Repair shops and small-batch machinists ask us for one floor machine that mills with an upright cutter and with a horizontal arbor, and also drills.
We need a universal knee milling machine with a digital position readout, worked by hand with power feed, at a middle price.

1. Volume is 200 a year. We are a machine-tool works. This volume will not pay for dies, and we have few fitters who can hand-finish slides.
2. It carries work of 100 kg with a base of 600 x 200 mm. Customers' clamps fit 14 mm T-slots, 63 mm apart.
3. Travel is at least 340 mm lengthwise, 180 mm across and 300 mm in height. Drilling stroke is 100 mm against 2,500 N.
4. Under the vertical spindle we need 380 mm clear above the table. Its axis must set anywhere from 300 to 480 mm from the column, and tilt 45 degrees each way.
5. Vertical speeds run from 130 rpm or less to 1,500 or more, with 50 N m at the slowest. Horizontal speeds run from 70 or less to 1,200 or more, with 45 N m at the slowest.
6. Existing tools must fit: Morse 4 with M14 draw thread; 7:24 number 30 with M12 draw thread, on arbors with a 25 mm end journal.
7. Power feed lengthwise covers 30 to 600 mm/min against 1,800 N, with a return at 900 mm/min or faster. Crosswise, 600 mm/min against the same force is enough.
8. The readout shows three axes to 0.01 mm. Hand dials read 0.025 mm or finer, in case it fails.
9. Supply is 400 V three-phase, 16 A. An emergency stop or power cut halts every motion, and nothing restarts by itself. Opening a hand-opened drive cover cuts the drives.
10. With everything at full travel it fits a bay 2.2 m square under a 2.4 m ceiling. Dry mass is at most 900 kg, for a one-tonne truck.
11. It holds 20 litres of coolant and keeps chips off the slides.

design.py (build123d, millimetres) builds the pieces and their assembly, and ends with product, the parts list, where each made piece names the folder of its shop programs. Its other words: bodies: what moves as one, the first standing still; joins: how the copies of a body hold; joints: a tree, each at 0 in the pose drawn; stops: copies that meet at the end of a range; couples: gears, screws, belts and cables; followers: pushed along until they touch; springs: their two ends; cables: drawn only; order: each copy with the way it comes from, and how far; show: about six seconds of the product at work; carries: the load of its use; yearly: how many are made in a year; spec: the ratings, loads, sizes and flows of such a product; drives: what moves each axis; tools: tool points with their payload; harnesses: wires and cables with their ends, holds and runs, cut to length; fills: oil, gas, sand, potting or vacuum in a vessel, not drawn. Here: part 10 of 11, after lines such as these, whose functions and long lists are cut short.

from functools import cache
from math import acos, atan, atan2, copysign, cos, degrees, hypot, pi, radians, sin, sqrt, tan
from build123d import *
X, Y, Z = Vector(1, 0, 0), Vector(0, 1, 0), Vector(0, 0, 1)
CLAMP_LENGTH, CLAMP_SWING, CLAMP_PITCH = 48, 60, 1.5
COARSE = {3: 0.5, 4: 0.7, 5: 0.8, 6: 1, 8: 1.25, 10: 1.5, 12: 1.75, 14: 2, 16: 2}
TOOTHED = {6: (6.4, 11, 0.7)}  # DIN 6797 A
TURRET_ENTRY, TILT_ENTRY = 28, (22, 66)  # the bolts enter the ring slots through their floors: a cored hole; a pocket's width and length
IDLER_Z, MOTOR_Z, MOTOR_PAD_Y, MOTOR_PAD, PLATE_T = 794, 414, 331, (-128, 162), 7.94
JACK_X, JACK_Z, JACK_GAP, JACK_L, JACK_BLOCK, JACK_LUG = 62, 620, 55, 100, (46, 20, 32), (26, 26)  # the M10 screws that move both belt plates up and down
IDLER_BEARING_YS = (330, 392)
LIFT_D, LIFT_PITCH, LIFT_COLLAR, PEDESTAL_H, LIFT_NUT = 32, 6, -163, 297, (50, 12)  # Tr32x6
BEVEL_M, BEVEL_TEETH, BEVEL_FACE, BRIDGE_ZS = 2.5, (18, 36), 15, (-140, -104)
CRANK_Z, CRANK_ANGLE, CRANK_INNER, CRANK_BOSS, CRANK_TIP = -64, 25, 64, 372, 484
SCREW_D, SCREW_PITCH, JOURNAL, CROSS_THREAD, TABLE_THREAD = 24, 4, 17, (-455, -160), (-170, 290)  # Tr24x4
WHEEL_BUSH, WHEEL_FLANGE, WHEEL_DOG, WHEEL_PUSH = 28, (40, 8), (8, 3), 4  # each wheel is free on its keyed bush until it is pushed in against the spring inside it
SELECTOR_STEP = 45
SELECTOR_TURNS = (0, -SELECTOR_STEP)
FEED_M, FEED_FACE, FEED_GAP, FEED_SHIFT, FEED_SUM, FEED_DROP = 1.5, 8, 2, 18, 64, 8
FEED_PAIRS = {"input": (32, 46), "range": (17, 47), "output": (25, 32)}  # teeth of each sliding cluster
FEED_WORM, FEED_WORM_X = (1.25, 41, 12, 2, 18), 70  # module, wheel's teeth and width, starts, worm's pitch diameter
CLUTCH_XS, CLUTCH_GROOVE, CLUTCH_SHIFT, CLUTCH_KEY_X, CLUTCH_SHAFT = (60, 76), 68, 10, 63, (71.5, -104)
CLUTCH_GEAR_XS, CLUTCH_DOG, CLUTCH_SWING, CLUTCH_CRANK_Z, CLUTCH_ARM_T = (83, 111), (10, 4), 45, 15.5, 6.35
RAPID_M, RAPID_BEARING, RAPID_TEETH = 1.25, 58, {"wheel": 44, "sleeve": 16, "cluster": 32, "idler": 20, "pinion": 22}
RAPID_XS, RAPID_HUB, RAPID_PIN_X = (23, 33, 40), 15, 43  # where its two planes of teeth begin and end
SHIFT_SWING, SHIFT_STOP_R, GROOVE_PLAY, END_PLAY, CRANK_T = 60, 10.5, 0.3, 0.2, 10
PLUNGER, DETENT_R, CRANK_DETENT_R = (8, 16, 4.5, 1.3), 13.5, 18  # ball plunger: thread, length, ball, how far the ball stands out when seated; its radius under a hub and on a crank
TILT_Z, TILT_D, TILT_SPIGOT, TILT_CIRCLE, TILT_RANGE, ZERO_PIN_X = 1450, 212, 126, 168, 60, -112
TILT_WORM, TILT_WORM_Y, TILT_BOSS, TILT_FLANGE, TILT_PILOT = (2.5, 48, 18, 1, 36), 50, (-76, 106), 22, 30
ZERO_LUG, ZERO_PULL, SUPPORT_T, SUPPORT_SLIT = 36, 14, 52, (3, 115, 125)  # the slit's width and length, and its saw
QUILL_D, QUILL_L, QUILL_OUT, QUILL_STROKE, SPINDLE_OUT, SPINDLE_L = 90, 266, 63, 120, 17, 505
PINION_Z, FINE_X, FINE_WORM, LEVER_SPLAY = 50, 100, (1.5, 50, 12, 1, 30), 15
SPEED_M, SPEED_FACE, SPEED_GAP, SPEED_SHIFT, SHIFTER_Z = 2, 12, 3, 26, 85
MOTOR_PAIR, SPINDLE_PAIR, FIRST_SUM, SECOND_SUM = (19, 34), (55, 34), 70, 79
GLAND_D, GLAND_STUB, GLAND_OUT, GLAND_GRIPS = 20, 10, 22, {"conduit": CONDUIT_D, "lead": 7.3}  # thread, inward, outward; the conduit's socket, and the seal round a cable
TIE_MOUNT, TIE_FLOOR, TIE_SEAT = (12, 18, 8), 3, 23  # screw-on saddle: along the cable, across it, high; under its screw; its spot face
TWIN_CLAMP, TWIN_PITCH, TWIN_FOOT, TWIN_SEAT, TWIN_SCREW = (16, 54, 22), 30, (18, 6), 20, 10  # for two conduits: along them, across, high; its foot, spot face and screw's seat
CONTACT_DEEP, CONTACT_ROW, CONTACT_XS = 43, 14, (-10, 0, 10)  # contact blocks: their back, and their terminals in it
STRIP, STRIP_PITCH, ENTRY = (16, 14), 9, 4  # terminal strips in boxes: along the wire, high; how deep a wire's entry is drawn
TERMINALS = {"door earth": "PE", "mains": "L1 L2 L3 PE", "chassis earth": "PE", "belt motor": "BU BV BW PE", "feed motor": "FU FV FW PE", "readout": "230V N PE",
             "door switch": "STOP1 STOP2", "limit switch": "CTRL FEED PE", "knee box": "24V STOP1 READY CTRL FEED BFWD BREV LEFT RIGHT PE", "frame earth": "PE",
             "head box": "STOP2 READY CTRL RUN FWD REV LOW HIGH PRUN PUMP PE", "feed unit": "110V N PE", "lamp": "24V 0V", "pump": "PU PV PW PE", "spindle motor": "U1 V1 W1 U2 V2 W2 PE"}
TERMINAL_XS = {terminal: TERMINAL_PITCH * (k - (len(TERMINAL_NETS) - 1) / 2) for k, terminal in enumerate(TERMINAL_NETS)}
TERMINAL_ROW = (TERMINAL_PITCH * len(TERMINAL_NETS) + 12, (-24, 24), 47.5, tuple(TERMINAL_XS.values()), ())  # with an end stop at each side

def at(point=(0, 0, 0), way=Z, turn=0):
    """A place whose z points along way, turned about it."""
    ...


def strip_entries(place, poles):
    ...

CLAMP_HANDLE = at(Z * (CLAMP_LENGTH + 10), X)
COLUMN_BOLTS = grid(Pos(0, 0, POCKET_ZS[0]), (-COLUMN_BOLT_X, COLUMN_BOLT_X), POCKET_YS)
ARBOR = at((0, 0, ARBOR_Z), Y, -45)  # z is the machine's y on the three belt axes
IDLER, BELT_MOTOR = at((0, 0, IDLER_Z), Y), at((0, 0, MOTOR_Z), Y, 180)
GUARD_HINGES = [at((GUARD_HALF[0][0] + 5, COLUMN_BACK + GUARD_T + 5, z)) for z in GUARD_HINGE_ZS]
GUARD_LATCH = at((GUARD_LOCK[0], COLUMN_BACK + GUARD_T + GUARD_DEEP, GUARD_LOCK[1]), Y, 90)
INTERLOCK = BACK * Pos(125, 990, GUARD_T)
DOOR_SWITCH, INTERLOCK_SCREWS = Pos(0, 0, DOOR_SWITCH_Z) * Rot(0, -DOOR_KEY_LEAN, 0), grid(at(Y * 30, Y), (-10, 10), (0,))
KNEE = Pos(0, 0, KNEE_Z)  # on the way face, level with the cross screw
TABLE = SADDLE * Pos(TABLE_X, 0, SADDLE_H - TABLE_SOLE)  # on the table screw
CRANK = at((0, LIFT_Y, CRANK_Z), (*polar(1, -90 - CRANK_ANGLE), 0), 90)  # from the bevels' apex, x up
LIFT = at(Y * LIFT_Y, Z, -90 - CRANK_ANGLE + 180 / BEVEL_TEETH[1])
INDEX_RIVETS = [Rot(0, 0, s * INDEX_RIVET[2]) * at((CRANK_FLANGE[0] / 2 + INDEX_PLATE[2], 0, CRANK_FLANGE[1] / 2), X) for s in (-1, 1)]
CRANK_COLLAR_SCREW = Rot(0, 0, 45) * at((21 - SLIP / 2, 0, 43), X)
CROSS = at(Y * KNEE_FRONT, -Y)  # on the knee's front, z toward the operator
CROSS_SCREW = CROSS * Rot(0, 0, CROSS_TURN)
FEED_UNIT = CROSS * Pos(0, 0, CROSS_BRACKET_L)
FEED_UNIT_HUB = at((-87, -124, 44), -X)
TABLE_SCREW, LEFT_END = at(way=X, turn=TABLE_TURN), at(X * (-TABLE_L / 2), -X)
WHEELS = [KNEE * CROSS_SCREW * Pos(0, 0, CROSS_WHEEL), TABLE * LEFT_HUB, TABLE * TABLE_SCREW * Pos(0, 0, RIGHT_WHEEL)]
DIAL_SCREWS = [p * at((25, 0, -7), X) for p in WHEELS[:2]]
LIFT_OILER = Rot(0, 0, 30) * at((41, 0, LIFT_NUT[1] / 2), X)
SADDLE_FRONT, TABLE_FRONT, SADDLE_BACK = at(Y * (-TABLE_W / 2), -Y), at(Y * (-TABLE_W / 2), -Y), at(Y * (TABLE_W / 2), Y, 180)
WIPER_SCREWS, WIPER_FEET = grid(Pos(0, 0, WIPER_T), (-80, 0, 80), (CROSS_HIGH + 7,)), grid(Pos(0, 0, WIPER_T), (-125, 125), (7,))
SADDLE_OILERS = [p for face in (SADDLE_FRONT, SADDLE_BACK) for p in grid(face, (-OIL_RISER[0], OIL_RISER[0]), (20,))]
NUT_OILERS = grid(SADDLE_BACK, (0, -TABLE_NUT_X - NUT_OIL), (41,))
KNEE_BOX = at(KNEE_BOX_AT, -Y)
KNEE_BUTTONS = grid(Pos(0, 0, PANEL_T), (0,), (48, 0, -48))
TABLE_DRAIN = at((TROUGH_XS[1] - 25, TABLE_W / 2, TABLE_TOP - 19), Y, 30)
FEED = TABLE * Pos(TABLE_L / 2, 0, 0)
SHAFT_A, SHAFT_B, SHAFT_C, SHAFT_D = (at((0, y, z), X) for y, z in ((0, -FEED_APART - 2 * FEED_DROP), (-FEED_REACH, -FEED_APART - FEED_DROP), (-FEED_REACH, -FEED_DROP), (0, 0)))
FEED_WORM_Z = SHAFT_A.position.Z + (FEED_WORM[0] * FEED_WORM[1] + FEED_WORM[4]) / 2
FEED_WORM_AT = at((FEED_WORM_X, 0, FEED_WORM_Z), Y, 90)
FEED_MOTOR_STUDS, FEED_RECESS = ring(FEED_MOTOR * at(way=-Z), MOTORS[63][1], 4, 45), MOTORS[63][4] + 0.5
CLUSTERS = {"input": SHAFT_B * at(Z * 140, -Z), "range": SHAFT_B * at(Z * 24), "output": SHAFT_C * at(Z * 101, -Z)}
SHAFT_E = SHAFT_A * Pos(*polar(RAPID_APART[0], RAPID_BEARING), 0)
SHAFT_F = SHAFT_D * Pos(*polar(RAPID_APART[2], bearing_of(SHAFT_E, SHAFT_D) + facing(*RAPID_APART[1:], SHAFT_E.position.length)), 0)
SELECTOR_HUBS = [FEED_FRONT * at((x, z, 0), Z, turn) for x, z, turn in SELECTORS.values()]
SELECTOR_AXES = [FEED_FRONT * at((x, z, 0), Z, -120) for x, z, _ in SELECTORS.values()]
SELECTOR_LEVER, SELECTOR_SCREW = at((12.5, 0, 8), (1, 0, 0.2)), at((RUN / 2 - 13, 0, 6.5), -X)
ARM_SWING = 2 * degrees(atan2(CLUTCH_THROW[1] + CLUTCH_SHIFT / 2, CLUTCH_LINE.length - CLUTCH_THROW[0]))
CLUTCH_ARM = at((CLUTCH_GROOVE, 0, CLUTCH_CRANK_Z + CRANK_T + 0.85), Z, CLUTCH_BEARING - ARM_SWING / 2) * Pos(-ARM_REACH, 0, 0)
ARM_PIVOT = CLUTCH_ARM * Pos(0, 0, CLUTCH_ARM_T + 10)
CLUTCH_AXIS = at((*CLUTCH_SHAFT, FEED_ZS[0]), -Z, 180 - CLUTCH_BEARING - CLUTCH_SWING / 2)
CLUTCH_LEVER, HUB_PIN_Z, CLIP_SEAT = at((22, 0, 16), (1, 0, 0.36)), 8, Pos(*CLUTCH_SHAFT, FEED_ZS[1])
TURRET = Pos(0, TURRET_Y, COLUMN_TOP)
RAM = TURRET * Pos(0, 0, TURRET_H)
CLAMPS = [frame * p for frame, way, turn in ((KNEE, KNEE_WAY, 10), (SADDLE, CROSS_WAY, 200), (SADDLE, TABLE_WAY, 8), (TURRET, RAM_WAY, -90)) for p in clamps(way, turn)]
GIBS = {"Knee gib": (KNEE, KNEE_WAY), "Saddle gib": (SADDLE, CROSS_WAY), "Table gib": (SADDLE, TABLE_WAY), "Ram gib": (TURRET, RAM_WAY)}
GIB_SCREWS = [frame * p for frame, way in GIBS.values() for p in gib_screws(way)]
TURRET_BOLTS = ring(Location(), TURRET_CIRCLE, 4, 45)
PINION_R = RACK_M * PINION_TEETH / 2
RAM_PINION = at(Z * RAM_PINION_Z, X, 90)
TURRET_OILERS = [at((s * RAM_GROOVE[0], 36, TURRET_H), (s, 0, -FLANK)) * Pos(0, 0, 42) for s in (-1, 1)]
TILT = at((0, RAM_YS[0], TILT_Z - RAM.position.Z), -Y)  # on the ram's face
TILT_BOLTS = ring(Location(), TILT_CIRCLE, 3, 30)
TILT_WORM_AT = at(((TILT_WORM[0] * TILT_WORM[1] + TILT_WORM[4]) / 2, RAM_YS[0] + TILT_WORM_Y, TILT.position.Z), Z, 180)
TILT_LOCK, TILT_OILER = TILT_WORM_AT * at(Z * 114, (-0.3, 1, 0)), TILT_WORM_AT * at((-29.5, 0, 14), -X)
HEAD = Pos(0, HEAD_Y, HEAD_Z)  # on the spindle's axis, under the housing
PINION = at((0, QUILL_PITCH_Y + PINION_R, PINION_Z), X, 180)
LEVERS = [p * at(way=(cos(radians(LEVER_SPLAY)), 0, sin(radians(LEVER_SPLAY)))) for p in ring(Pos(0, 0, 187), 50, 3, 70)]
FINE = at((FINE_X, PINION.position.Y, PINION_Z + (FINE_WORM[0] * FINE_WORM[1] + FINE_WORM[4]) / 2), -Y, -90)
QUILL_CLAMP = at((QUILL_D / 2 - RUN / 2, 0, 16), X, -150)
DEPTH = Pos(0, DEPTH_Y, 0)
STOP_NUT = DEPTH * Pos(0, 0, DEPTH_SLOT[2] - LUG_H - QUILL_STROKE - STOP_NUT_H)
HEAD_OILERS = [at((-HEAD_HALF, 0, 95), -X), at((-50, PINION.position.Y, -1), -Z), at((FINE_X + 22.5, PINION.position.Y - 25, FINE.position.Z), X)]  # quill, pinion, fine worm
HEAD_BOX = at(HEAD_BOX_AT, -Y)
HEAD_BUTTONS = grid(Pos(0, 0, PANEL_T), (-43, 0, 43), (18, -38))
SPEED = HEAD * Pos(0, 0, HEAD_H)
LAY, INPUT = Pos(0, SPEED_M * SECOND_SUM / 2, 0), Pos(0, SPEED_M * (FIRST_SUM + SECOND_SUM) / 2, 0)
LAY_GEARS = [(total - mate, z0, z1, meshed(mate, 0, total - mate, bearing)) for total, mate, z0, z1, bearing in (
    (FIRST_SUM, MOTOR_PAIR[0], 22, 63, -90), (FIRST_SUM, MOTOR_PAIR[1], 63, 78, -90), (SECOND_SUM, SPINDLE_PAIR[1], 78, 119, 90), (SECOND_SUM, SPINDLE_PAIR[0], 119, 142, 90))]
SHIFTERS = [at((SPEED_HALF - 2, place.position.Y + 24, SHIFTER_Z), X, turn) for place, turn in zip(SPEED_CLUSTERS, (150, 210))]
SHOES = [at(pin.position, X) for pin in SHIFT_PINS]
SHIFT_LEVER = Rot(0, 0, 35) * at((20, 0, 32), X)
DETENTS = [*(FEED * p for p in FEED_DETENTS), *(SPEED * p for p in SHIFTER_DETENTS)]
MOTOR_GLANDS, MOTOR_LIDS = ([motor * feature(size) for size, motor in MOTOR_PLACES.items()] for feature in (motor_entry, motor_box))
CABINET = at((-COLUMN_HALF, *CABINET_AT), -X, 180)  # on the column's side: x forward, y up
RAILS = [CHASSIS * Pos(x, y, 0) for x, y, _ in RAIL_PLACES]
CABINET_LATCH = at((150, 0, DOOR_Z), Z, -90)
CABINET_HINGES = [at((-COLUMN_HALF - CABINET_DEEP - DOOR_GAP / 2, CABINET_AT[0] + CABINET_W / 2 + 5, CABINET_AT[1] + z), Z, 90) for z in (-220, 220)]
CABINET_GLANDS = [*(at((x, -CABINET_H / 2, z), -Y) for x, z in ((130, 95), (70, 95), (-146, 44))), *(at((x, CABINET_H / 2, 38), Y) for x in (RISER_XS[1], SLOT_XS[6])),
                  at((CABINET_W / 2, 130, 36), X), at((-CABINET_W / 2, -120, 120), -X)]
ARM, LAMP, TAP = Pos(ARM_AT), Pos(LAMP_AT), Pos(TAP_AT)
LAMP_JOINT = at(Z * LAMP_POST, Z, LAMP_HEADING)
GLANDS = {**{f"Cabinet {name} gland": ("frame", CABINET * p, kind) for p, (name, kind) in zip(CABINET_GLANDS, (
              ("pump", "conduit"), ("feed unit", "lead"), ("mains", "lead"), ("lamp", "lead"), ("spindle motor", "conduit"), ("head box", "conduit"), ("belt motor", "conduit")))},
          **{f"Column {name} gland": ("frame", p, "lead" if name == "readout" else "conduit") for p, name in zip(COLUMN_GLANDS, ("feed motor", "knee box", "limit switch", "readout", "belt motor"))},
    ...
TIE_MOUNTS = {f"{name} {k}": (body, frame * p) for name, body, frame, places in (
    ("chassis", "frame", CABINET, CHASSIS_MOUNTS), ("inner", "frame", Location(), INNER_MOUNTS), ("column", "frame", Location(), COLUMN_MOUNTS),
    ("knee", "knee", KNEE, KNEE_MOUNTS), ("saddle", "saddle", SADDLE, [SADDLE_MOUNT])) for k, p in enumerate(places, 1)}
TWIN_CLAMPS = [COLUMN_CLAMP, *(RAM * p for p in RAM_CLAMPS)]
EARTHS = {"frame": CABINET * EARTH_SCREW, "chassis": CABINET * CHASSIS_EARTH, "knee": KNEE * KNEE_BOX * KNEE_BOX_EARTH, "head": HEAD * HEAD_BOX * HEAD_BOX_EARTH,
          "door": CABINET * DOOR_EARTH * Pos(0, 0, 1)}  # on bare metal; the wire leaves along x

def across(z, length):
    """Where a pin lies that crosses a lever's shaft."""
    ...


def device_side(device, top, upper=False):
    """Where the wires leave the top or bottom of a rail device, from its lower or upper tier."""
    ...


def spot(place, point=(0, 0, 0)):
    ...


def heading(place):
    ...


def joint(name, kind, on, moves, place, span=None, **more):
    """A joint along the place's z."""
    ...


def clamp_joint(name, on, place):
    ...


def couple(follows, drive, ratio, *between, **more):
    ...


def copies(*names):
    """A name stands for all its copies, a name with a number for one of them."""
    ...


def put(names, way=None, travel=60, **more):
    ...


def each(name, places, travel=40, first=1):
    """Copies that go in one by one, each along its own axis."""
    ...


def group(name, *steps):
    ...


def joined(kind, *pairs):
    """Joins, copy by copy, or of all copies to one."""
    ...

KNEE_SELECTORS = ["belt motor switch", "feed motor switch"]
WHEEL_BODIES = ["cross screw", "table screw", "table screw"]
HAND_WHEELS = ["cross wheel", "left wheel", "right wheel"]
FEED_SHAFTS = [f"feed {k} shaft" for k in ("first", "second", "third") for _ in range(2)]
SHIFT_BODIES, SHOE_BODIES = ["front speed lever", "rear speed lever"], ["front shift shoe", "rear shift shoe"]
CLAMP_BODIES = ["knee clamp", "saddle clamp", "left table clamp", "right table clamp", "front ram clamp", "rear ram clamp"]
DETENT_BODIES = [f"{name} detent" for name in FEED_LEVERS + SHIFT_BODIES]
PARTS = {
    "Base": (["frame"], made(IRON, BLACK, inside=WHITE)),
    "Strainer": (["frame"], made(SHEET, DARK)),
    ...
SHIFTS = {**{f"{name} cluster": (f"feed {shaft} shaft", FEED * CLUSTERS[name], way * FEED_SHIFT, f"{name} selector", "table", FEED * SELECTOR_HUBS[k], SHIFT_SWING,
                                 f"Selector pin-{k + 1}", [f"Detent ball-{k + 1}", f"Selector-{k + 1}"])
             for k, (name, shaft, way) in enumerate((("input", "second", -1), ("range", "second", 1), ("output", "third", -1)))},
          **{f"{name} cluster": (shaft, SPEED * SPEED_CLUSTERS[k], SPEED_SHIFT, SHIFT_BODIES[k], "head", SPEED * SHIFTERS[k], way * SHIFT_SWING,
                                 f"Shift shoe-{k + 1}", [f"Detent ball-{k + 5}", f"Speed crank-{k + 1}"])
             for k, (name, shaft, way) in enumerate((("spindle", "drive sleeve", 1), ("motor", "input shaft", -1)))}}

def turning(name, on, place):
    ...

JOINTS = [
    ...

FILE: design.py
    turning("crank", "knee", KNEE * CRANK * Pos(0, 0, CRANK_BOSS)),
    turning("cross screw", "knee", KNEE * CROSS),
    turning("table screw", "table", TABLE * TABLE_SCREW),
    *(joint(name, "turn-slide", screw, name, place * Pos(0, 0, 20), (-WHEEL_PUSH, 0), holds_by=[f"Hand wheel-{k}", f"Wheel bush-{k}"])
      for k, (name, screw, place) in enumerate(zip(HAND_WHEELS, WHEEL_BODIES, WHEELS), 1)),
    turning("clutch gear", "table", FEED * SHAFT_D * Pos(0, 0, 100)),
    turning("feed third shaft", "table", FEED * SHAFT_C),
    turning("feed second shaft", "table", FEED * SHAFT_B),
    turning("feed first shaft", "table", FEED * SHAFT_A),
    turning("feed motor", "table", FEED * FEED_WORM_AT),
    *(turning(f"rapid {name}", "table", FEED * shaft * Pos(0, 0, RAPID_XS[1])) for name, shaft in (("cluster", SHAFT_E), ("idler", SHAFT_F), ("pinion", SHAFT_D))),
    turning("idler", "frame", IDLER * Pos(0, 0, IDLER_BEARING_YS[0])),
    turning("belt motor", "frame", BELT_MOTOR * Pos(0, 0, MOTOR_PAD_Y)),
    turning("ram pinion", "turret", TURRET * RAM_PINION),
    turning("tilt worm", "ram", RAM * TILT_WORM_AT),
    turning("quill feed", "head", HEAD * PINION),
    turning("fine feed", "head", HEAD * FINE),
    turning("drive sleeve", "head", SPEED),
    turning("lay shaft", "head", SPEED * LAY),
    turning("input shaft", "head", SPEED * INPUT),
    joint("feed lever", "hinge", "table", "feed lever", FEED * CLUTCH_AXIS, (0, CLUTCH_SWING), holds_by=["Detent ball-4", "Feed case-1"]),
    joint("clutch arm", "hinge", "table", "clutch arm", FEED * ARM_PIVOT, (0, ARM_SWING)),
    *(joint(name, "slide", on, name, place, (-PLUNGER[3], END_PLAY)) for name, on, place in zip(DETENT_BODIES, PARTS["Detent"][0], DETENTS)),
    joint("depth stop", "slide", "head", "depth stop", HEAD * STOP_NUT, (0, QUILL_STROKE), holds_by=["Depth screw-1", "Stop nut-1"]),
    turning("depth screw", "head", HEAD * DEPTH),
    joint("feed clutch", "slide", "table screw", "feed clutch", FEED * SHAFT_D * Pos(0, 0, CLUTCH_GROOVE), (-CLUTCH_SHIFT, 0)),
    *(joint(lever, "hinge", on, lever, hub, sorted((0, swing)), holds_by=friction) for *_, lever, on, hub, swing, _, friction in SHIFTS.values()),
    *(joint(cluster, "slide", shaft, cluster, place, sorted((0, shift))) for cluster, (shaft, place, shift, *_) in SHIFTS.items()),
    *(joint(shoe, "hinge", lever, shoe, SPEED * place, sorted((0, way * SHIFT_SWING))) for shoe, lever, place, way in zip(SHOE_BODIES, SHIFT_BODIES, SHOES, (-1, 1))),
    *(clamp_joint(name, on, place) for name, on, place in zip(CLAMP_BODIES, ("knee", "saddle", "saddle", "saddle", "turret", "turret"), CLAMPS)),
    joint("quill clamp", "screw", "head", "quill clamp", HEAD * QUILL_CLAMP, (0, CLAMP_SWING), pitch=CLAMP_PITCH),  # from tight to slack; like the other clamps it can be screwed right out
    joint("zero pin", "slide", "head", "zero pin", RAM * TILT * Pos(ZERO_PIN_X, 0, 0), (0, ZERO_PULL)),
    joint("horizontal drawbar", "slide", "horizontal spindle", "horizontal drawbar", ARBOR, (0, 360), comes_out=True, after={"belt door lock": 90, "belt door": -110}),
    joint("belt door", "hinge", "frame", "belt door", GUARD_HINGES[0], (-124, 0), after={"belt door lock": 90}, holds_by="hand"),
    joint("belt door lock", "hinge", "belt door", "belt door lock", GUARD_LATCH, (0, 90), holds_by=copies("Guard lock tongue-1", "Guard lock barrel-1")),
    joint("cabinet door", "hinge", "frame", "cabinet door", CABINET_HINGES[0], (-110, 0), after={"cabinet lock": 90}, lifts_off=True, holds_by="hand"),
    joint("cabinet lock", "hinge", "cabinet door", "cabinet lock", CABINET * CABINET_LATCH, (0, 90), holds_by=copies("Cabinet lock tongue-1", "Cabinet lock barrel-1")),
    *(joint(name, "hinge", "knee", name, KNEE * KNEE_BOX * KNEE_BUTTONS[k], (-SELECTOR_STEP - turn, SELECTOR_STEP - turn), holds_by=copies(f"Knee selector knob-{k + 1}", f"Knee selector-{k + 1}"))
      for k, (name, turn) in enumerate(zip(KNEE_SELECTORS, SELECTOR_TURNS))),
    joint("pole switch", "hinge", "head", "pole switch", HEAD * HEAD_BOX * HEAD_BUTTONS[3], (-SELECTOR_STEP, SELECTOR_STEP), holds_by=copies("Head selector knob-1", "Head selector-1")),
    joint("cross feed lever", "hinge", "knee", "cross feed lever", KNEE * FEED_UNIT * FEED_UNIT_HUB, (-30, 30), holds_by=["Feed unit lever-1", "Feed unit case-1"]),
    joint("readout arm", "hinge", "frame", "readout arm", ARM, (-78, 90), holds_by=["Arm bracket-1", "Readout arm-1"]),
    joint("lamp", "hinge", "frame", "lamp", LAMP * LAMP_JOINT * at(way=Y), (-30, 45), holds_by=["Lamp base-1", "Lamp arm-1"]),
]

PER_MM = degrees(1 / PINION_R)

FEED_STAGES = [FEED_PAIRS["input"][1] / (FEED_SUM - FEED_PAIRS["input"][1]), FEED_SUM / FEED_PAIRS["range"][0] - 1, FEED_SUM / FEED_PAIRS["output"][1] - 1]
# The ratios are those of the gears, belt steps and clutch as they stand; a shifted cluster or clutch gives others, or none
COUPLES = [
    couple("lift screw", "knee", -360 / LIFT_PITCH, "Lift screw-1", "Lift nut-1", left=True),
    couple("crank", "lift screw", BEVEL_TEETH[1] / BEVEL_TEETH[0], "Bevel pinion-1", "Bevel wheel-1"),
    couple("cross screw", "saddle", -360 / SCREW_PITCH, "Cross screw-1", "Cross nut-1", left=True),
    couple("table screw", "table", 360 / SCREW_PITCH, "Table screw-1", "Feed nut-1"),
    couple("clutch gear", "table screw", 1, "Clutch gear-1", "Feed clutch-1"),
    couple("feed third shaft", "clutch gear", -FEED_STAGES[2], "Output cluster wheel-1", "Clutch gear-1"),
    couple("feed second shaft", "feed third shaft", -FEED_STAGES[1], "Range cluster sleeve-1", "Feed low gear-1"),
    couple("feed first shaft", "feed second shaft", -FEED_STAGES[0], "Feed slow gear-1", "Input cluster wheel-1"),
    couple("feed motor", "feed first shaft", FEED_WORM[1] / FEED_WORM[3], "Feed worm-1", "Feed worm wheel-1"),
    couple("rapid cluster", "feed first shaft", -RAPID_TEETH["wheel"] / RAPID_TEETH["sleeve"], "Rapid cluster sleeve-1", "Rapid wheel-1"),
    couple("rapid idler", "rapid cluster", -RAPID_TEETH["cluster"] / RAPID_TEETH["idler"], "Rapid idler-1", "Rapid cluster wheel-1"),
    couple("rapid pinion", "rapid idler", -RAPID_TEETH["idler"] / RAPID_TEETH["pinion"], "Rapid pinion-1", "Rapid idler-1"),
    {"follows": "idler", "drive": "horizontal spindle", "between": ["Idler pulley-1", "Spindle pulley-1"], "belt": "Upper belt-1"},
    {"follows": "belt motor", "drive": "idler", "between": ["Motor pulley-1", "Idler pulley-1"], "belt": "Lower belt-1"},
    couple("ram pinion", "ram", -PER_MM, "Ram pinion-1", "Ram rack-1"),
    couple("tilt worm", "tilt", TILT_WORM[1], "Tilt worm-1", "Tilt wheel-1"),
    couple("quill feed", "quill", -PER_MM, "Quill pinion-1", "Quill-1"),
    couple("fine feed", "quill feed", -FINE_WORM[1], "Fine worm-1", "Fine wheel-1"),
    couple("drive sleeve", "vertical spindle", 1, "Drive sleeve-1", "Vertical spindle-1"),
    couple("lay shaft", "drive sleeve", -SPINDLE_PAIR[0] / LAY_GEARS[3][0], "Lay fourth gear-1", "Spindle cluster sleeve-1"),
    couple("input shaft", "lay shaft", -LAY_GEARS[0][0] / MOTOR_PAIR[0], "Motor cluster sleeve-1", "Lay first gear-1"),
    couple("depth screw", "depth stop", -360 / COARSE[12], "Depth screw-1", "Stop nut-1"),
    couple("clutch arm", "feed lever", ARM_SWING / CLUTCH_SWING, "Clutch arm-1", "Clutch pin-2"),
    couple("feed clutch", "clutch arm", -CLUTCH_SHIFT / ARM_SWING, "Feed clutch-1", "Clutch pin-1"),
    *(couple(cluster, lever, shift / swing, f"{cluster.capitalize()} wheel-1", pin) for cluster, (_, _, shift, lever, _, _, swing, pin, _) in SHIFTS.items()),
    *(couple(SHOE_BODIES[k], f"{name} cluster", way * SHIFT_SWING / SPEED_SHIFT, f"Shift shoe-{k + 1}", f"{name.capitalize()} cluster wheel-1")
      for k, (name, way) in enumerate((("spindle", -1), ("motor", 1)))),  # the groove keeps the shoe level
]

JOINS = [
    *joined("press", ("Idler outer ring", "Idler pulley"), ("Arbor front inner ring", "Horizontal spindle"), ("Arbor rear outer ring", "Column"),
            ("Thrust housing washer", "Knee"), ("Thrust shaft washer", "Lift screw"), ("Lift inner ring", "Lift screw"), ("Lift outer ring", "Knee"), ("Crank inner ring", "Crank shaft"), ("Crank outer ring", "Knee"),
            ("Bevel pin", "Crank shaft"), ("Index rivet", "Crank flange"), ("Saddle oiler", "Saddle"), ("Cross outer ring", "Cross bracket"), ("Table outer ring", "End bracket"), ("Stop rod", "Stop arm"),
            ("Column dowel", "Base"), ("Cross dowel", "Knee"), ("End dowel", "Table"), ("Cross nut dowel", "Saddle"), ("Knee oiler", "Knee"), ("Lift oiler", "Lift nut"),
            ("Nose seal", "Nose cap"), ("Tail seal", "Tail cap"), ("Drawbar pin", "Horizontal drawbar"),
            ("Clamp handle", "Clamp screw"), ("Feed worm", "Feed motor shaft"), ("First shaft pin", "Feed first shaft"), ("Third shaft pin", "Feed third shaft"),
            ("Rapid wheel pin", "Feed first shaft"), ("Clutch lever", "Clutch hub"), ("Selector lever", "Selector"), ("Feed lever", "Lever hub"), ("Speed lever", "Speed shifter"),
            *((f"{name} cluster wheel", f"{name} cluster sleeve") for name in ("Input", "Range", "Output", "Rapid", "Motor", "Spindle")), ("Clutch wheel", "Clutch gear"), ("Dog ring", "Rapid pinion"), ("Rapid stud", "Feed case"),
            *zip(copies("Clutch gear bush", "Rapid bush"), ["Clutch gear"] * 2 + ["Rapid pinion"] + ["Rapid cluster sleeve"] * 2 + ["Rapid idler"] * 2),
            *((f"Feed inner ring-{k + 1}", shaft.capitalize()) for k, shaft in enumerate(FEED_SHAFTS)),
            *((f"Feed outer ring-{k}", "Feed case") for k in (1, 3, 5)), ("Nose outer ring", "Feed cover"),
            ("Clutch pin-1", "Clutch arm"), ("Clutch pin-2", "Selector crank-4"), ("Clutch hub pin", "Clutch hub"), ("Crank pin", "Selector crank"), ("Selector pin", "Selector crank"),
            ("Feed case dowel", "Table"), ("Feed cover dowel", "Feed case"), ("Table screw seal-1", "Feed case"), ("Table screw seal-2", "Feed cover"), ("Worm seal", "Feed case"),
            ("Turret oiler", "Turret"), ("Ram oiler-1", "Ram"), ("Ram oiler-2", "Arbor support"), ("Head oiler", "Head housing"), ("Quill wiper", "Head housing"), ("Spindle seal", "Quill retainer"),
            ("Vertical drawbar pin", "Vertical drawbar"), ("Lid dowel", "Speed case"), ("Shifter hub pin", "Speed shifter"), ("Speed crank pin", "Speed crank"),
            ("Bronze bush-1", "Turret"), ("Bronze bush-2", "Head housing"), ("Bronze bush-3", "Arbor support"), ("Tilt bush", "Ram"), ("Fine bush", "Head housing"), ("Fine cover", "Head housing"),
            ("Quill top inner ring", "Vertical spindle"), ("Quill top outer ring", "Quill"), ("Sleeve seal", "Speed case"), ("Drawbar cap", "Speed lid"),
            ("Sleeve inner ring", "Drive sleeve"), ("Sleeve top inner ring", "Drive sleeve"), ("Sleeve outer ring", "Speed case"),
            ("Speed inner ring-1", "Lay shaft"), ("Speed inner ring-2", "Lay shaft"), ("Speed inner ring-3", "Input shaft"),
            ("Speed outer ring-1", "Speed case"), ("Speed outer ring-3", "Speed case"),
            ("Input inner ring", "Input shaft"), ("Core plug", "Speed case"), ("Quill seal", "Quill"), ("Front grease seal", "Column"), ("Rear grease seal", "Column"),
            ("Shear pin", "Feed output shaft"), ("Output outer ring", "Feed case"),
            *((f"Selector stop pin-{k + 1}", "Feed front" if k < 3 else "Feed case") for k in range(4)), ("Shifter stop pin", "Speed case"), ("Spindle shift pin", "Speed crank-1"), ("Motor shift pin", "Speed crank-2")),
    *joined("weld", ("Guard hinge pin", "Guard frame"), ("Guard hinge socket", "Guard door"), ("Cabinet hinge pin", "Cabinet"), ("Cabinet hinge socket", "Cabinet door"), ("Chassis post", "Cabinet"),
            ("Earth stud", "Cabinet door"), ("Idler stud", "Idler plate"), ("Jack lug-1", "Idler plate"), ("Jack lug-2", "Motor plate")),
    *joined("rests", ("Drawbar head-2", "Vertical spindle")),
    *joined("glue", ("Data plate", "Head housing"), ("Name plate", "Speed case"), ("Door seal", "Cabinet"), ("Tank lid", "Base")),
    *joined("clamp", ("Arbor support", "Ram"), ("Hose clip", "Coolant pump"), ("Tap hose clip", "Coolant tap"), ("Drain hose clip", "Drain elbow"),
            ("Breaker", "Rail-1"), *zip(copies("Contactor"), ["Rail-2"] * 5 + ["Short rail"] * 4 + ["Rail-2"]), ("Control relay", "Rail-1"), ("Terminal row", "Rail-3"), ("Fuse terminal", "Rail-1"), ("Duct cover", "Duct"),
            *zip(copies("Knee contact block", "Head contact block"), copies("Knee selector", "Emergency stop", "Head button-1", "Head button-2", "Head button-3", "Head selector", "Head button-4", "Head button-5"))),
]


def rings(name, *numbers):
    """Both rings of each bearing named."""
    return ", ".join(f"{name} {side} ring-{k}" for k in numbers or (1,) for side in ("inner", "outer"))


def chain(names, way, travel=60):
    """One after another, all from the same side."""
    return [put(name, way, travel) for name in names.split(" > ")]


def gib_steps(name, travel=0):
    k = 2 * list(GIBS).index(name)
    return [put(name, GIB_SCREWS[k], travel or GIBS[name][1][3]), *each("Gib screw", GIB_SCREWS[k:k + 2], first=k + 1)]


def clamp_steps(*numbers):
    return [step for k in numbers for step in (group(f"clamp {k}", put(f"Clamp screw-{k}"), put(f"Clamp handle-{k}", CLAMPS[k - 1] * CLAMP_HANDLE, 20)), put(f"@clamp {k}", CLAMPS[k - 1], 150))]


def slot_bolt_steps(name, place, first, count, entry, path):
    """Each comes along the path through the slot's floor, at the angle of the entry, and slides round; the farthest go first."""
    turns = [(entry - first - 360 * k / count + 180) % 360 - 180 for k in range(count)]
    return [put(f"{name}-{k + 1}", path=path, turn={"at": spot(place), "axis": heading(place), "angle": turns[k]}) for k in sorted(range(count), key=lambda k: -abs(turns[k]))]


def jack_steps(k):
    return [put(f"Jack screw-{k}", -Z, JACK_L + 2), *chain(f"Jack nut-{2 * k - 1} > Jack nut-{2 * k} > Jack block-{k}", Z, JACK_L)]


def cluster_group(name, place):
    return group(f"{name} cluster", put(f"{name.capitalize()} cluster sleeve"), put(f"{name.capitalize()} cluster wheel", place))


def door_steps(name, out, *more):
    return [group(f"{name} door", put(f"{name} door"), put(f"{name} hinge socket", Z, 700), *more, put(f"{name} lock barrel", out), *chain(f"{name} lock nut > {name} lock tongue", -out)),
            put(f"@{name} door", path=[[0, 0, 20], list(out * 300)])]


def gland_steps(*starts):
    return [put(name, place, 20) for name, (_, place, _) in GLANDS.items() if name.startswith(starts)]


def mount_steps(*starts):
    """Those inside the column go in through the belt motor's window."""
    inward = lambda p: {"path": [[0, -40, 0], [-p.X, 0, 0], [0, 0, MOTOR_Z - p.Z], [0, 200, 0]]}
    return [put(f"{piece}-{k}", **(inward(place.position) if name.startswith("inner") else {"way": place, "travel": 15}))
            for k, (name, (_, place)) in enumerate(TIE_MOUNTS.items(), 1) if name.startswith(starts) for piece in ("Tie mount", "Tie mount screw")]


def lid_steps(k):
    return [put(f"Motor lid-{k}", MOTOR_LIDS[k - 1]), *each("Motor lid screw", [MOTOR_LIDS[k - 1]] * 4, 30, 4 * k - 3)]


CRANK_OUT = Vector(heading(CRANK))
ORDER = [
    put("Base"), group("pump", put("Coolant pump"), put("Pump gland", -Z, 30)), put("@pump", Z, 130), put("Pump screw", Z, 25), put("Hose clip", Z, 22),
    put("Tank plug", Y), *chain("Tank lid > Column dowel > Column", Z), *gland_steps("Column", "Door switch"),
    *(put(f"{name}-{k + 1}", path=[[0, 0, 72], [p.position.X, 0, 0]]) for name in ("Column washer", "Column bolt") for k, p in enumerate(COLUMN_BOLTS)),
    # The knee goes on with its lifting screw and pedestal.
    group("lift", put("Lift screw"), *chain("Lift nut > Pedestal", -Z, 400), put("Lift nut screw", Z, 30), put("Lift oiler", LIFT_OILER),
          put("Thrust shaft washer, Thrust housing washer", Z, 100)),
    group("crank", put("Crank shaft"), put(rings("Crank", 1), -CRANK_OUT), put(rings("Crank", 2), CRANK_OUT, 130), put("Bevel pinion", -CRANK_OUT), put("Bevel pin", Z)),
    group("knee", put("Knee"), put("@lift", -Z, 300), put(rings("Lift"), Z, 150), put("Bevel key", path=[list(Plane(LIFT).x_dir * 8), [0, 0, 150]]),
          put("Bevel wheel", path=[[0, 0, 41], [0, -12.5, 0], [0, 0, 150]]),
          *chain("Bevel washer > Bevel nut", Z, 150), put("@crank", CRANK_OUT, 400),
          *chain("Crank flange > Crank flange screw > Crank dial > Crank collar", CRANK_OUT, 120), put("Crank collar screw", CRANK * CRANK_COLLAR_SCREW), put("Crank dial screw", Z),
          put("Index plate", Z, 10), *each("Index rivet", [CRANK * p for p in INDEX_RIVETS], 10)),
    put("@knee", Z, 1150), *chain("Pedestal washer > Pedestal screw", Z, 45), *gib_steps("Knee gib"), put("Knee stop screw", path=[[0, -40, 0], [0, 0, -60]]),
    # Saddle, table and their screws
    *chain("Knee oiler > Knee wiper > Knee wiper screw", Z),
    group("saddle", put("Saddle"), put("Feed nut", Z), put("Feed nut screw", -Z, 80), *gib_steps("Saddle gib"), *each("Saddle oiler", SADDLE_OILERS + NUT_OILERS), *mount_steps("saddle"),
          put("Backlash screw-1, Backlash screw-2", X, 140), *each("Wiper", (SADDLE_FRONT, SADDLE_BACK)), put("Chip plate", -Y),
          *each("Wiper screw", [face for face in (SADDLE_FRONT, SADDLE_BACK) for _ in WIPER_SCREWS]), *each("Wiper foot screw", [face for face in (SADDLE_FRONT, SADDLE_BACK) for _ in WIPER_FEET])),
    put("@saddle", -Y, 330), *chain("Way cover > Cover foot screw", Z), put("Cover head screw", Y),
    group("cross nut", put("Cross nut"), put("Backlash screw-3, Backlash screw-4", Y)),
    put("@cross nut", path=[[0, -45, 0], [0, 0, -15], [0, -15, 0], [0, 0, -275]]), *chain("Cross nut screw > Cross nut dowel", Z, 100),
    put("Table", -X, 600), *gib_steps("Table gib", 720), put("Dog nut-2", X), put("Dog nut-1", -X, 400), *clamp_steps(1, 2, 3, 4),
    put("Cross screw", -Y, 470), group("cross bracket", put("Cross bracket"), put(rings("Cross", 1), Y), put("Cross spacer", -Y), put(rings("Cross", 2), -Y)),
    put("@cross bracket", -Y, 170), put("Cross bracket screw, Cross dowel", -Y), put("Feed unit key", CROSS_SCREW * at(way=X)),
    group("feed unit", put(", ".join(f"Feed unit {part}" for part in ("case", "sleeve", "cap", "lever", "grip", "speed knob", "switch", "rapid button", "lamp")))),
    put("@feed unit", -Y, 130), put("Feed unit screw", -Y),
    put("Table screw", -X, 1100), group("end bracket", put("End bracket"), put(rings("Table", 1), X), put("Table spacer", -X), put(rings("Table", 2), -X)),
    put("@end bracket", -X, 110), put("End bracket screw, End thrust screw, End dowel", -X),
    put("Feed output shaft", X), put("Shear pin", TABLE_SCREW * at(way=X), 40),
    # Feed box
    group("feed motor", put("Feed motor case, Feed motor shaft"), *gland_steps("Feed motor"), put("Feed worm", -Y)),
    group("rapid cluster", put("Rapid cluster sleeve"), *chain("Rapid bush-1 > Rapid bush-2 > Rapid cluster wheel", X)), group("rapid idler", put("Rapid idler"), *chain("Rapid bush-3 > Rapid bush-4", X)),
    group("feed case", put("Feed case"), *chain(f"{rings('Output')} > Table screw seal-1", -X), *chain(f"{rings('Feed', 1)} > Rapid stud-1 > @rapid cluster > Rapid circlip-1", X, 180),
          *chain("Worm seal > Feed motor stud > @feed motor", Y, 80),
          *(put(f"Feed motor nut-{k}", path=[[0, 10, 0], [0, 0, copysign(60, p.position.Z - FEED_WORM_Z)]]) for k, p in enumerate(FEED_MOTOR_STUDS, 1)),
          *chain("Rapid stud-2 > @rapid idler > Rapid circlip-2 > Feed cover dowel", X, 180),
          put("Drain plug-1, Selector stop pin-4", -Z)),
    put("@feed case", X, 300), put("Feed case screw, Feed case dowel", X), put("Rapid wheel", path=[[-9.5, 0, 0], [0, -45, 4], [190, 0, 0]]),
    group("first shaft", put("Feed first shaft"), *chain("Feed worm wheel > Feed slow gear > Feed fast gear", X, 130), put("First shaft pin", Y), put(rings("Feed", 2), X)),
    put("@first shaft", X, 180, lead=pi * FEED_WORM[1] * FEED_WORM[4] / FEED_WORM[3], at=spot(FEED * SHAFT_A)), put("Rapid wheel pin", -Y, 140),
    *(cluster_group(name, place) for name, place in CLUSTERS.items()),
    group("second shaft", put("Feed second shaft"), put("Second shaft circlip-2", -X, 80), put("Second shaft circlip-3", X, 80), put("Second shaft key", Y),
          *chain(f"@range cluster > Second shaft circlip-1 > {rings('Feed', 3)}", -X), *chain(f"@input cluster > Second shaft circlip-4 > {rings('Feed', 4)}", X, 80)),
    group("third shaft", put("Feed third shaft"), *chain(f"Feed high gear > Feed low gear > {rings('Feed', 5)}", -X), put("Third shaft pin", Y), put("Third shaft circlip-1", X, 120),
          put("Third shaft key", Y), *chain(f"@output cluster > Third shaft circlip-2 > {rings('Feed', 6)}", X, 120), put("@second shaft", -Z)),
    put("@third shaft", path=[[9, 0, 0], [0, -28, 0], [190, 0, 0]]),
    group("rapid pinion", put("Rapid pinion"), *chain("Clutch gear bush-3 > Dog ring", X)), group("clutch gear", put("Clutch gear"), *chain("Clutch gear bush-1 > Clutch gear bush-2 > Clutch wheel", X)),
    *chain("Table screw circlip-1 > @rapid pinion > Table screw circlip-2", X, 260), put("Clutch key", path=[list(Plane(TABLE_SCREW).x_dir * 4), [250, 0, 0]]),
    *chain("Feed clutch > Table screw circlip-3 > @clutch gear > Table screw circlip-4", X, 260),
    group("clutch arm", put("Clutch arm"), put("Clutch pin-1", -Z)), put("@clutch arm", -Y, 150), put("Clutch arm pivot", Z),
    group("clutch crank", put("Selector crank-4"), put("Clutch pin-2", Z)), put("@clutch crank", -Plane(CLUTCH_ARM).x_dir),
    group("feed lever", put("Clutch shaft"), put("Selector seal-4", -Z), put("Clutch hub", -Z), put("Clutch hub pin", CLUTCH_AXIS * across(0, 0)), *chain("Clutch lever > Clutch knob", CLUTCH_AXIS * CLUTCH_LEVER)),
    *(group(f"selector {k}", put(f"Selector shaft-{k}"), *chain(f"Selector seal-{k} > Selector crank-{k} > Selector pin-{k}", Y), put(f"Crank pin-{k}", axis * across(0, 0))) for k, axis in enumerate(SELECTOR_AXES, 1)),
    group("feed front", put("Feed front"), *(step for k, hub in enumerate(SELECTOR_HUBS, 1) for step in (
        *chain(f"Detent-{k}, Detent ball-{k} > @selector {k}", Y), *chain(f"Selector stop pin-{k} > Selector-{k}", -Y), put(f"Selector screw-{k}", hub * SELECTOR_SCREW, 10))),
          *each("Selector lever", [hub * SELECTOR_LEVER for hub in SELECTOR_HUBS], 10), put("Front gasket", Y, 80)),
    *chain("@feed front > Feed front screw", -Y, 80),
    put("@feed lever", -Z, 160), put("Clutch shaft circlip", Z, 15), put("Crank pin-4", CLUTCH_AXIS * at(way=-Y), 18), put("Detent-4, Detent ball-4", -Z, 30),
    group("feed cover", put("Feed cover"), put("Table screw seal-2, Feed sight glass", X)),
    *chain(f"Cover gasket > @feed cover > Feed cover screw > Table screw circlip-5 > {rings('Nose')}", X, 130), put("Breather-1", Z),
    # Dials and hand wheels
    *each("Dial sleeve", WHEELS, 90), *each("Dial", WHEELS[:2], 90), *each("Dial screw", DIAL_SCREWS, 12), *each("Wheel key", [p * at(way=X) for p in WHEELS], 20),
    *(put(f"Hand wheel-{k}, Wheel bush-{k}", wheel) for k, wheel in enumerate(WHEELS, 1)), *each("Wheel washer", WHEELS, 60), *each("Wheel nut", WHEELS, 60),
    *(put(f"Wheel handle-{k}, Handle spindle-{k}", wheel) for k, wheel in enumerate(WHEELS, 1)),
    # Stops, switches, scales and the knee's button box
    *chain("Saddle stop, Switch plate > Saddle stop screw > Table limit switch, Table switch roller > Table switch screw > Table stop > Table stop screw", -Y),
    *chain("Dog > Dog screw", -Y), put("Drain elbow", Y), put("Drain hose clip", TABLE_DRAIN * at(way=X), 16),
    *chain("Table scale, Table reader > Table scale screw > Table reader screw > Table scale cover > Table cover screw", Y),
    *chain("Cross scale, Cross reader > Cross scale screw > Cross scale cover > Cross cover screw > Reader spacer > Reader arm > Cross reader screw", -X), put("Reader arm screw", -Z, 20),
    put("Cover cap", -Y, 20), put("Cover cap screw", -X, 20),
    *chain("Knee scale, Knee reader > Knee scale screw > Reader post > Reader plate > Reader post screw > Knee reader screw > Cross limit switch, Cross switch plunger > Cross switch screw", X),
    group("stop rod", put("Stop arm"), put("Stop rod", Y), put("Stop collar-1", Y, 320), put("Stop collar-2", Y), put("Stop collar screw", X)),
    put("@stop rod", X), put("Stop arm screw", -Y, 30),
    group("knee box", put("Knee box"), put("Knee box gland", Y), put("Knee gland nut", -Y, 120), *chain("Earth washer-3 > Earth screw-3", -Y, 120)),
    put("@knee box", X), put("Knee box screw", X, 15), *gland_steps("Limit switch"),
    group("knee panel", put("Knee panel"), put("Knee selector, Knee selector knob, Emergency stop, Emergency stop head", -Y), *chain("Knee button nut > Knee contact block", Y)),
    # Cabinet, readout and lamp. They come before the belt motor, through whose window the column is wired.
    group("chassis", put("Chassis"), *chain("Rail, Short rail > Rail screw > Transformer > Transformer screw > Earth washer-2 > Earth screw-2 > Cabinet post", -X), put("Cabinet post nut, Earth nut-2", X),
          *(put(copy, -Y, 400) for copy in copies("Breaker", "Control relay", "Fuse terminal", "Contactor-1", "Contactor-2", "Contactor-3", "Contactor-4", "Contactor-5", "Contactor-10", "Terminal row")),
          *(put(f"Contactor-{k}", Y, 200) for k in (9, 8, 7, 6)), *chain("Duct > Duct screw", -X, 90), *mount_steps("chassis")),
    group("cabinet", put("Cabinet"), put("Chassis post", -X, 160), put("Cabinet hinge pin", Y), put("Cabinet grommet", -X, 160), *gland_steps("Cabinet"),
          *each("Cabinet gland nut", [CABINET * p * at(way=-Z) for p in CABINET_GLANDS], 15)),
    *chain("@cabinet > Cabinet bolt > Earth washer-1 > Earth screw-1 > @chassis > Chassis screw", -X, 170), put("Isolator handle", Y), put("Isolator", path=[[0, -15, 0], [-80, 0, 0]]), put("Door seal", -X),
    *chain("Arm bracket > Arm bracket screw", X),
    group("readout", put("Readout arm"), put("Display, Display screen, Display keypad", Z), put("Display screw", -Z), *chain("Tool rack > Tool rack screw", -Y)),
    put("@readout", X), put("Arm pivot bolt", Z, 75), put("Arm pivot nut", -Z, 20),
    *chain("Lamp base, Lamp arm, Lamp bezel, Lamp glass > Lamp screw", -X, 30),
    *mount_steps("inner", "column", "knee"),
    # Horizontal spindle, turret, belts and their guard
    group("horizontal spindle", put("Horizontal spindle"), put(rings("Arbor front"), Y, 370), *chain("Drive key > Drive key screw", -Y)),
    group("nose cap", put("Nose cap"), put("Nose seal", Y)), group("tail cap", put("Tail cap"), put("Tail seal", -Y)),
    put("Front grease seal", -Y), put("Rear grease seal", Y),
    put("@horizontal spindle", -Y, 380), *chain("@nose cap > Nose cap screw", -Y), *chain(f"{rings('Arbor rear')} > Arbor lock nut > @tail cap > Tail cap screw", Y, 110),
    *slot_bolt_steps("Turret bolt", TURRET, 45, 4, 0, [[0, 0, -72], [-58, 0, 0], [0, 0, 150]]), put("Turret", Z), *each("Turret oiler", TURRET_OILERS, 20),
    *(put(f"{name}-{k + 1}", path=[[0, 0, rise], list(Plane(p).x_dir * 90)]) for name, rise in (("Turret washer", 18), ("Turret nut", 15.5)) for k, p in enumerate(TURRET_BOLTS)),
    group("guard frame", put("Guard frame"), put("Guard hinge pin", Y)), *chain("@guard frame > Guard frame screw > Guard post", Y, 80),
    *chain("Interlock bracket > Interlock bracket screw", Y), *chain("Door switch > Door switch screw", Z, 40),
    group("drawbar", put("Horizontal drawbar"), put("Drawbar head-1", Y), put("Drawbar pin", ARBOR * at(way=X))),
    put("Spindle pulley key", ARBOR * at(way=X), 20), put("Spindle pulley", Y), put("Spindle pulley screw", ARBOR * at(way=-X), 30), put("@drawbar", Y, 360),
    group("idler pulley", put("Idler pulley"), *chain(f"{rings('Idler', 1)} > Idler spacer > {rings('Idler', 2)} > Idler bore clip", Y, 90)),
    group("idler", put("Idler plate"), *chain("Idler stud > Jack lug-1", Y), *jack_steps(1), *chain("@idler pulley > Idler circlip", Y, 120)),
    group("motor plate", put("Motor plate"), put("Jack lug-2", -Y), *jack_steps(2)),
    group("belt motor", put("Belt motor case, Belt motor shaft"), *gland_steps("Belt motor"), *lid_steps(3), *chain("@motor plate > Belt motor screw > Motor pulley", Y), put("Motor pulley screw", X)),
    put("@belt motor", Y, 300), *chain("Motor plate bolt > @idler > Idler bolt", Y),
    *(put(f"Jack block screw-{k + 1}", path=[[0, 46, 0], [side * 60, 0, 0], [0, 150, 0]]) for k, side in enumerate((1, 1, -1, -1))),
    put("Upper belt", in_place="wound"), put("Lower belt", in_place="wound"),
    put("Door key", INTERLOCK * DOOR_SWITCH, 40), *door_steps("Guard", Y), put("Door key screw", Y),
    # Ram
    group("ram", put("Ram"), *chain("Ram rack > Rack screw", -Z), *chain("Ram cover > Ram cover screw", Y), put("Ram oiler-1", X)), *gib_steps("Ram gib"), put("@ram", -Y, 640),
    put("Ram stop screw", -Z, 20), put("Ram pinion", -X, 240), put("Bronze bush-1", -X, 70),
    group("arbor support", put("Arbor support"), put("Bronze bush-3", Y), put("Ram oiler-2", X)), put("@arbor support", Y), put("Support screw", X, 130),
    *clamp_steps(5, 6),
    # Vertical head
    group("retainer", put("Quill retainer"), put("Spindle seal", Z)),
    group("vertical drawbar", put("Vertical drawbar"), put("Drawbar head-2", Z), put("Vertical drawbar pin", X)),
    group("vertical spindle", put("Vertical spindle"), *chain(f"@retainer > {rings('Quill nose', 1)} > {rings('Quill nose', 2)} > Spindle lock nut", Z, 500)),
    group("quill", put("Quill"), put("Quill seal", -Z, 90), put("@vertical spindle", -Z, 500), put(rings("Quill top"), Z, 260)),
    group("lever hub", put("Lever hub"), put("Depth dial", -X), put("Depth dial screw", -Y), *each("Feed lever", [PINION * p for p in LEVERS]), *each("Feed lever knob", [PINION * p for p in LEVERS])),
    cluster_group("spindle", -Z), cluster_group("motor", Z),
    group("drive sleeve", put("Drive sleeve"), put(rings("Sleeve", 1), -Z, 90), put("Sleeve circlip-1", Z, 110), put("Sleeve key", X),
          *chain(f"@spindle cluster > Sleeve circlip-2 > {rings('Sleeve top')}", Z, 80)),
    group("input shaft", put("Input shaft"), put(rings("Input"), Z), put("Input circlip-2", -Z, 110), put("Input key", X), *chain(f"@motor cluster > Input circlip-1 > {rings('Speed', 3)}", -Z, 80)),
    group("gear set", put("Lay shaft"), put("Lay key", X), *chain(f"Lay first gear > Lay second gear > Lay third gear > Lay fourth gear > Lay circlip > {rings('Speed', 2)}", Z, 150),
          put(rings("Speed", 1), -Z), put("@drive sleeve", -Y), put("@input shaft", Y)),
    *(group(f"{name} crank", put(f"Speed crank-{k}"), *chain(f"{name} shift pin > Shift shoe-{k}", -X)) for k, name in ((1, "Spindle"), (2, "Motor"))),
    *(group(f"shifter {k}", put(f"Shifter shaft-{k}"), *chain(f"Shifter seal-{k} > Speed shifter-{k}", X), put(f"Shifter hub pin-{k}", hub * across(0, 0)),
            *chain(f"Speed lever-{k} > Speed lever knob-{k}", hub * SHIFT_LEVER)) for k, hub in enumerate(SHIFTERS, 1)),
    group("speed lid", put("Speed lid"), put("Spindle motor case, Spindle motor shaft", Z, 80), put("Spindle motor screw", -Z), *gland_steps("Spindle motor")),
    group("head box", put("Head box"), put("Head box gland, Interlock gland", -Z), put("Head gland nut, Interlock gland nut", Z, 15),
          *chain("Earth washer-4 > Earth screw-4", -Y, 80)),
    group("head panel", put("Head panel"), put("Head button, Start button cap, Stop button cap, Reverse button cap, Head selector, Head selector knob", -Y), *chain("Head button nut > Head contact block", Y)),
    group("depth wheel", put("Depth wheel"), put("Depth wheel screw", X)),
    group("head", put("Head housing"), *chain("Tilt wheel > Tilt wheel screw", Y), *each("Head oiler", HEAD_OILERS, 15), *chain("Quill wiper > @quill", -Z, 450),
          *chain("Quill lug > Quill lug screw > Stop nut", -Y), put("Depth screw", Z, 310), put("@depth wheel", -Z, 12), put("Data plate", -Y),
          put("Quill pinion", X, 250), *chain("Bronze bush-2 > Fine wheel > Fine cover", X, 190),
          put("Fine worm", -Y, 150, lead=pi * FINE_WORM[0], at=spot(HEAD * FINE)), *chain("Fine bush > Fine dial > Fine hand wheel", -Y, 100), put("Fine feed screw", -Z, 16),
          put("Quill clamp", X, 30), put("Lever hub key", -Y, 20), *chain("@lever hub > Clutch nut", X, 130), *chain("Return spring > Spring cover", -X), put("Spring cover screw", Z, 12),
          *chain("Speed case > Sealing ring > Speed case screw > Sleeve seal > @gear set", Z, 220),
          *(put(f"@{name} crank", path=[[0, aside, 0], [0, 0, 130]]) for name, aside in (("Spindle", -70), ("Motor", 44))),
          *chain("Detent-5, Detent ball-5, Detent-6, Detent ball-6 > Core plug > Shifter stop pin > @shifter 1 > @shifter 2", X, 80),
          *each("Speed crank pin", [p * at(way=-Y) for p in SHIFTERS], 25),
          *chain("Lid dowel > Lid gasket > @speed lid > Speed lid screw", Z, 70), put("Breather-2", Z, 12), put("Drain plug-2", -Z, 12), put("Speed sight glass", Y),
          put("Name plate", -Y), put("@vertical drawbar", Z, 480), put("Drawbar cap", Z),
          *chain("Guard arm > Guard arm screw > Guard holder > Guard holder screw > Guard thumb screw > @head box", -X), put("Head box screw", -X, 15)),
    *slot_bolt_steps("Head bolt", RAM * TILT, 30, 3, 90, [[0, TILT_ENTRY[1], 0], [0, 0, 60]]), put("@head", -Y, 80), put("Zero pin", path=[[0, -52, 0], [-250, 0, 0]]), put("Zero pin screw", -X),
    *(put(f"{name}-{k + 1}", path=[[0, -20, 0], list(Plane(TILT * p).x_dir * 200)]) for name in ("Head washer", "Head nut") for k, p in enumerate(TILT_BOLTS)),
    put("Tilt worm", -Z, 210, lead=pi * TILT_WORM[0], at=spot(RAM * TILT_WORM_AT)), put("Tilt bush", -Z, 80), put("Tilt lock knob", TILT_LOCK, 25),
    # Coolant; the clamps of the head's conduits; once all is wired, the lids, panels and covers
    group("tap", put("Coolant tap, Coolant pipe"), put("Tap hose clip", -Z)), *chain("@tap > Tap screw", -X, 20),
    group("strainer", put("Strainer"), put("Hose tail", Z), put("Hose tail nut", -Z)), put("Chip basket", Z, 80), put("@strainer", Z), put("Strainer screw", Z),
    *chain("Conduit clamp > Conduit clamp screw", -X, 40), put("Mains plug", Z),
    *lid_steps(1), *lid_steps(2), *chain("@knee panel > Knee panel screw > @head panel > Head panel screw", -Y),
    put("Duct cover", -X, 30),
    *door_steps("Cabinet", -X, *chain("Earth stud > Earth washer-5 > Earth nut-1", X)),
]

# Supply: 400 V, 3 phases and earth, 16 A, from the mains plug over the terminal row and the isolator to four breakers C6. Power wires are black, 24 V wires red, their return white.
# The transformer (250 VA, breaker 4) gives 24 V 3 A to the coils and the lamp, 110 V 1 A to the feed unit and 230 V 0.1 A to the readout, through fuses of 5, 2 and 0.5 A. Both secondaries are earthed.
# Spindle motor, 3.6 A: breaker 1, contactors 1 and 2 (forward, reverse), 3 (eight poles), 4 and 5 (four poles and their star point); upper buttons and pole selector of the head box.
# Belt motor, 3.2 A: breaker 2, contactors 6 and 7 (forward, reverse); upper selector of the knee box.
# Feed motor, 0.7 A: breaker 3, contactors 8 and 9 (left, right); lower selector of the knee box, behind the table's limit switch.
# Coolant pump, 0.2 A: breaker 3, contactor 10; lower buttons of the head box.
# Contactors that must not close together lock each other by their contacts 21-22. Each overload relay opens its contactor's coil.
# The emergency stop, the belt door's switch and the chip guard's interlock lie in series: 24V, STOP1, STOP2, READY. From READY the control relay picks up only through the contacts that both
# knee selectors close at 0, then holds itself and feeds all coils (CTRL): after a stop, an open guard or a power cut nothing starts by itself.
# The feed unit has its own limit switch and the readout its three scales (5 V), each on a ready-made lead.
# Earth: from the terminal row to the column, the chassis and the cabinet's door, and by a core of its own to each motor, button box and metal-cased unit.
SUPPLY, POWER, CONTROL, COMMON, EARTH = "2.5 mm2 black", "1.5 mm2 black", "0.75 mm2 red", "0.75 mm2 white", "{} mm2 green-yellow"
AMPS = {"mains": 8.3, "spindle motor": 3.6, "belt motor": 3.2, "feed motor": 0.7, "pump": 0.2, "transformer": 0.6, "feed unit": 1, "readout": 0.1, "lamp": 2.1, "coil": 0.15, "coils": 1}


def end(copy, place, by, **more):
    """The wires leave along the place's z."""
    return {"on": copies(copy)[0], "by": by, "at": spot(place), "out": heading(place), **more}


def ferrules(copy, place, names, xs, ys=(0,), **more):
    """Terminals in the face at this place."""
    floor = place * Pos(0, 0, -ENTRY)
    pins = dict(zip(names.split(), (Vector(x, y) for x in xs for y in ys)))
    middle = sum(pins.values(), Vector()) / len(pins)
    return end(copy, floor * Pos(middle), "ferrule", row=heading(place * at(way=X)), pins={name: spot(floor, p) for name, p in pins.items()}, **more)


def strip_end(copy, place, names, **more):
    return ferrules(copy, place, names, [p.position.X for p in strip_entries(Location(), len(names.split()))], **more)


def row_end(group, top=False, names=None):
    """A group of the terminal row: the field wires come from below."""
    names = names or TERMINALS[group]
    return ferrules("Terminal row", CABINET * RAILS[2] * device_side(TERMINAL_ROW, top), names, [TERMINAL_XS[group, net] for net in names.split()])


def earth_end(name):
    place, k = EARTHS[name], list(EARTHS).index(name) + 1
    return {**end("Earth stud" if name == "door" else f"Earth screw-{k}", place * at(Z * TOOTHED[6][2], X), "ring M6"), "row": heading(place)}


def contact_end(block, place, names, xs=CONTACT_XS[::2]):
    """Each contact has its two terminals one above the other."""
    return ferrules(block, place * at(Z * -CONTACT_DEEP, -Z), names, xs, (-CONTACT_ROW, CONTACT_ROW))

def gland(name, **more):
    place = GLANDS[f"{name} gland"][1]
    return {"by": copies(f"{name} gland")[0], "at": spot(place, (0, 0, GLAND_OUT - 6)), "along": heading(place), **more}


def tie(name, d, aside=0):
    """On a tie mount, round a bundle of this diameter."""
    place = TIE_MOUNTS[name][1]
    return {"tie": f"Tie mount-{list(TIE_MOUNTS).index(name) + 1}", "at": spot(place, (0, aside, TIE_MOUNT[2] + d / 2)), "along": heading(place * at(way=X))}


def twin(k, side):
    place = TWIN_CLAMPS[k - 1] * at((0, side * TWIN_PITCH / 2, TWIN_FOOT[1] + TWIN_CLAMP[2] / 2), X)
    return {"by": f"Conduit clamp-{k}", "at": spot(place), "along": heading(place)}


def fork(point, along, frame=Location()):
    return {"at": spot(frame, point), "along": heading(frame * at(way=along))}


def run(*way, frame=Location(), **more):
    """Ends and holds, the free lengths between them, and points of this frame along which it is led."""
    return {"via": [spot(frame, step) if isinstance(step, tuple) else step for step in way], **more}


def inside(*way, **more):
    return run(*way, frame=CABINET, **more)


def links(size, amps, *chains):
    """Each chain is a net and the terminals that it joins, one after the other."""
    return [[net, a, b, size, amps] for net, *pins in map(str.split, chains) for a, b in zip(pins, pins[1:])]


def phases(nets, size, amps, *chains):
    """Three wires along each chain. A device's terminals are given by their three digits, a group of the terminal row by its name."""
    pin = lambda step, k, net: f"{step.partition('.')[0]}.{step[k - len(nets.split())] if '.' in step else net}"
    return links(size, amps, *(" ".join([net, *(pin(step, k, net) for step in chain.split())]) for chain in chains for k, net in enumerate(nets.split())))


def motor_wires(group, row="row", motor="motor"):
    return [[net, f"{row}.{net}", f"{motor}.{net}", *((EARTH.format(1.5) + " flex", 0) if net == "PE" else (POWER + " flex", AMPS[group]))] for net in TERMINALS[group].split()]


def lead(kind, d, group, start, to, *colours):
    """A sheathed cable with a core for each terminal of its group."""
    cores = [[net, net, net, colour, 0 if net == "PE" else AMPS.get(group, AMPS["coils"])] for net, colour in zip(TERMINALS[group].split(), colours)]
    return {"kind": kind, "d": d, "from": start, "to": to, "cores": cores}
